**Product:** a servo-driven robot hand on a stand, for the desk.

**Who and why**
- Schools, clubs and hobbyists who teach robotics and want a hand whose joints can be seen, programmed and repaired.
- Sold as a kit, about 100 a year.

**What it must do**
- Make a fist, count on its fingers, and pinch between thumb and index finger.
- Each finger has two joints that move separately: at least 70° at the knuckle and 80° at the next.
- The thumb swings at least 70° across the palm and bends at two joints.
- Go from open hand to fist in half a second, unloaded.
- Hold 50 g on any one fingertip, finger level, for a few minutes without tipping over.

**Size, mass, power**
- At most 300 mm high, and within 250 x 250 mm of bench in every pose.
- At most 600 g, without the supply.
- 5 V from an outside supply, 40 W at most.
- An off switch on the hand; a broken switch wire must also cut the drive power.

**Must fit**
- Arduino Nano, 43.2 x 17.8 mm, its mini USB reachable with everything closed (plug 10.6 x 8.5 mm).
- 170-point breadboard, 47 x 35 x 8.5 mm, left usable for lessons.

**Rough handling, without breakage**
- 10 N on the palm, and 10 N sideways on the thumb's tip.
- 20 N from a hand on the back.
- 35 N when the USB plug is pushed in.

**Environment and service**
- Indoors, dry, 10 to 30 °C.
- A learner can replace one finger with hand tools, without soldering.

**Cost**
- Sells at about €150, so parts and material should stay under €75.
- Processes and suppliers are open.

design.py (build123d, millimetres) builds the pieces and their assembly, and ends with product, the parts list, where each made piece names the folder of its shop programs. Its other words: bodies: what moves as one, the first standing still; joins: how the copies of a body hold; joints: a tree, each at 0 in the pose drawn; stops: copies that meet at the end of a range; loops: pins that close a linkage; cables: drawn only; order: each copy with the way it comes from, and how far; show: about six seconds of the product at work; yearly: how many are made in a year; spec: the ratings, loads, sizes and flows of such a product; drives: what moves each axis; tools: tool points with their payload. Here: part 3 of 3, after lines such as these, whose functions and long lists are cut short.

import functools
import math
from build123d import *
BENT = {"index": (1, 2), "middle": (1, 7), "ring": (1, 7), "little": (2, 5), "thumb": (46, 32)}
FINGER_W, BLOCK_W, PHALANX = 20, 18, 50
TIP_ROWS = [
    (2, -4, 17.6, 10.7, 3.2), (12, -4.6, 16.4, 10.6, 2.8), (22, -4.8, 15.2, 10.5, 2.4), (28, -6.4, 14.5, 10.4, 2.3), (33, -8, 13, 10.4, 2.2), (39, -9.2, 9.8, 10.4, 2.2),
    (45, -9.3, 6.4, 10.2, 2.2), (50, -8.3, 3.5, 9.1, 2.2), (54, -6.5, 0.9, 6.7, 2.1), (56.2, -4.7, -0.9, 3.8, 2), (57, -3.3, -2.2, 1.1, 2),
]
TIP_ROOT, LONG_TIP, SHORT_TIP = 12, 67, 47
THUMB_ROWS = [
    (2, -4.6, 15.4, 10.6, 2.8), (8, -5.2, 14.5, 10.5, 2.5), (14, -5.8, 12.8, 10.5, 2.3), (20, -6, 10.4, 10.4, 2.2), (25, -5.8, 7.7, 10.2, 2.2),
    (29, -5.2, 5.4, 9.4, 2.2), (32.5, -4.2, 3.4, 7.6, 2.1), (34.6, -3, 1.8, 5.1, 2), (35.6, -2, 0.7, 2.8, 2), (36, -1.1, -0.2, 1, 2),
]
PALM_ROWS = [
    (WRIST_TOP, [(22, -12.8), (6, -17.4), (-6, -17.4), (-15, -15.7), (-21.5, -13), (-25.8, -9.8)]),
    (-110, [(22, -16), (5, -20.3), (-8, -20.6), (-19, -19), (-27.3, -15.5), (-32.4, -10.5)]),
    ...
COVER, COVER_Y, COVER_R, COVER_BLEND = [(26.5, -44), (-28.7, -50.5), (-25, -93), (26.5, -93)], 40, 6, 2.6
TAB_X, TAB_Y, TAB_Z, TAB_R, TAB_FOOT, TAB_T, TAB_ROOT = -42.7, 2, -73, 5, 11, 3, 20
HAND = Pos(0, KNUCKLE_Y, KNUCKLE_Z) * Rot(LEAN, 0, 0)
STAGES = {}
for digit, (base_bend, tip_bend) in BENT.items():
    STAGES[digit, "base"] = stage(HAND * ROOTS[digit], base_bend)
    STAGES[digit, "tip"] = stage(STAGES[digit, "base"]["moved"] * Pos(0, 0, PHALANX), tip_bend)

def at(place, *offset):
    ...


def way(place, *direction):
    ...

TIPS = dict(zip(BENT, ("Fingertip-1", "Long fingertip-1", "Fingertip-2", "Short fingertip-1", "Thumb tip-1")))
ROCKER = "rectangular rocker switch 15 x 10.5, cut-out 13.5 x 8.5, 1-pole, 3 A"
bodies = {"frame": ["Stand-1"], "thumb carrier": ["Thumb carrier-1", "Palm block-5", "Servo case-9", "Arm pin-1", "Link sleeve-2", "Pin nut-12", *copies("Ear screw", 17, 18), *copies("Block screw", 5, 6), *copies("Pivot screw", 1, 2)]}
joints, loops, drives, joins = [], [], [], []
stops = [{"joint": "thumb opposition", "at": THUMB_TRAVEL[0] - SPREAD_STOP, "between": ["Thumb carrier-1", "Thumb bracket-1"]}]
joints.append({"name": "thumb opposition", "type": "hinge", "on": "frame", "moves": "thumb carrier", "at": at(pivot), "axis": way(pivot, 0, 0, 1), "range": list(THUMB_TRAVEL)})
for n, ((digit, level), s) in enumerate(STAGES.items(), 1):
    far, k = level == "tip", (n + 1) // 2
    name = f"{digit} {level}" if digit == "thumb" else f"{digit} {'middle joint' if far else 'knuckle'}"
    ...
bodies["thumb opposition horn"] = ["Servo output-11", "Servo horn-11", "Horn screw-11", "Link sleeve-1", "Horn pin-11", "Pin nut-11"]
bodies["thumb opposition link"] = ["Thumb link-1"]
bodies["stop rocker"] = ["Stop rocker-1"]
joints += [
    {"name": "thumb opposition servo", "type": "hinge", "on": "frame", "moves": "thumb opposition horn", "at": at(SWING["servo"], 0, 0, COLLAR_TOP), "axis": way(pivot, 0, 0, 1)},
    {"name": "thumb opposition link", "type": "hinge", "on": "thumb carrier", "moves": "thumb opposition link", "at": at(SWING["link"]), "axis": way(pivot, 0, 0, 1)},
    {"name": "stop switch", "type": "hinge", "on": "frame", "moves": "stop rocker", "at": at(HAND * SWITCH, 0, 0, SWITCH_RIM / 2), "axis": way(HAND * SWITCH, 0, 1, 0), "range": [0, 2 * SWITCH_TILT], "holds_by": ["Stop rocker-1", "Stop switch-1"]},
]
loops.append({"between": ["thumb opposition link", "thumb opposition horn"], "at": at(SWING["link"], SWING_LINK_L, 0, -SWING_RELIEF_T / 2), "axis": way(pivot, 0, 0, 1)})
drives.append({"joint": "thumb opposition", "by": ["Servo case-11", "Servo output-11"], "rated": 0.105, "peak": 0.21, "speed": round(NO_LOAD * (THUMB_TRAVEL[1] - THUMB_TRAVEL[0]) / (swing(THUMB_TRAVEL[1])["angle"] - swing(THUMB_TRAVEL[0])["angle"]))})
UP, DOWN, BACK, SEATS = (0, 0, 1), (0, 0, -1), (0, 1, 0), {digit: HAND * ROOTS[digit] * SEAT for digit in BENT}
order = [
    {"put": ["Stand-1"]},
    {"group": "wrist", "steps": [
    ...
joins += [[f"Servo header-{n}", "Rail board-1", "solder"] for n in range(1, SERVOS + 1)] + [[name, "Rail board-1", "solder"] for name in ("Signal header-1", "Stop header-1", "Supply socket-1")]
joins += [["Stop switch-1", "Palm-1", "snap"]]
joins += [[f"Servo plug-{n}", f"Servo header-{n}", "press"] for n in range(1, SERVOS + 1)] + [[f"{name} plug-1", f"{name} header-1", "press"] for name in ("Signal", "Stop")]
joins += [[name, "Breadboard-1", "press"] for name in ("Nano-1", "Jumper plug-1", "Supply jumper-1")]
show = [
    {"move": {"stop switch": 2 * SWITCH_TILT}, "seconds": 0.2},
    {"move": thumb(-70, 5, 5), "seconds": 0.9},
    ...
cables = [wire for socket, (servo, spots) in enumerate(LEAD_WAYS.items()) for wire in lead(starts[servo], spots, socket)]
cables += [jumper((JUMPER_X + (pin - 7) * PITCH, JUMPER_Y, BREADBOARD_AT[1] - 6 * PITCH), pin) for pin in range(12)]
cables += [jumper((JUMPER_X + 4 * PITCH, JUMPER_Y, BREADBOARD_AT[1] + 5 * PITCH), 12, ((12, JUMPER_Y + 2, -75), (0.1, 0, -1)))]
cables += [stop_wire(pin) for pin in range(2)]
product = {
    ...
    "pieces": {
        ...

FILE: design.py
        "Signal header": {"bought": "header JST B13B-PH-K, 13 pins, 2 mm pitch, shrouded, 2 A", "material": "PA6", "finish": "black plastic", "grams": 0.6},
        "Signal plug": {"bought": "jumper cable plug JST PHR-13, 13 sockets, 2 A", "material": "PA6", "finish": "black plastic", "grams": 0.8},
        "Stop header": {"bought": "header JST B2B-PH-K, 2 pins, 2 mm pitch, shrouded, 2 A", "material": "PA6", "finish": "black plastic", "grams": 0.1},
        "Stop plug": {"bought": "cable plug JST PHR-2, 2 sockets, 2 A", "material": "PA6", "finish": "black plastic", "grams": 0.1},
        "Supply socket": {"bought": "DC power inlet socket XT30UPB-M, upright, 2 poles, 15 A", "material": "PA6", "finish": "black plastic", "grams": 1},
        "Stop switch": {"bought": ROCKER, "material": "PA66", "finish": "black plastic", "grams": 1.4},
        "Stop rocker": {"bought": ROCKER, "material": "PA66", "finish": "black plastic", "grams": 0.5},
        "Breadboard": {"bought": "mini breadboard, 170 points, two mounting holes", "material": "ABS", "finish": "black plastic", "grams": 13},
        "Nano": {"bought": "Arduino Nano V3 controller board, 5 V, mini USB", "material": "FR4", "finish": "#14527a paint", "grams": 6},
        "Jumper plug": {"bought": "jumper cable plug, 12 pins, angled, 2.54 mm pitch", "material": "PA6", "finish": "black plastic", "grams": 1.2},
        "Supply jumper": {"bought": "jumper cable plug, 1 pin, angled", "material": "PA6", "finish": "black plastic", "grams": 0.1},
    },
    "bodies": bodies,
    "joints": joints,
    "stops": stops,
    "loops": loops,
    "joins": joins,
    "drives": drives,
    "tools": [{"on": TIPS[digit], "at": at(STAGES[digit, "tip"]["moved"], 0, -6, length - 10), "payload_kg": 0.05} for digit, length in zip(BENT, (TIP_ROWS[-1][0], LONG_TIP, TIP_ROWS[-1][0], SHORT_TIP, THUMB_ROWS[-1][0]))],
    "cables": cables,
    "order": order,
    "show": show,
    "spec": {
        "grams": 450, "volts": 5, "watts": 40,
        "loads": [  # knocks on the palm and the thumb, a hand on the back shell, and a USB plug pushed in
            {"on": "Palm-1", "newtons": 10, "way": way(HAND, *BACK), "at": at(HAND, *PALM_ROWS[5][1][2], PALM_ROWS[5][0])},
            {"on": "Thumb tip-1", "newtons": 10, "way": way(STAGES["thumb", "tip"]["moved"], 1, 0, 0), "at": at(STAGES["thumb", "tip"]["moved"], -FINGER_W / 2, 0, 20)},
            {"on": "Back shell-1", "newtons": 20, "way": way(HAND, 0, -1, 0), "at": at(HAND, 0, COVER_Y, TAB_Z)},
            {"on": "Nano-1", "newtons": 35, "way": way(HAND, 1, 0, 0)},
        ],
    },
}
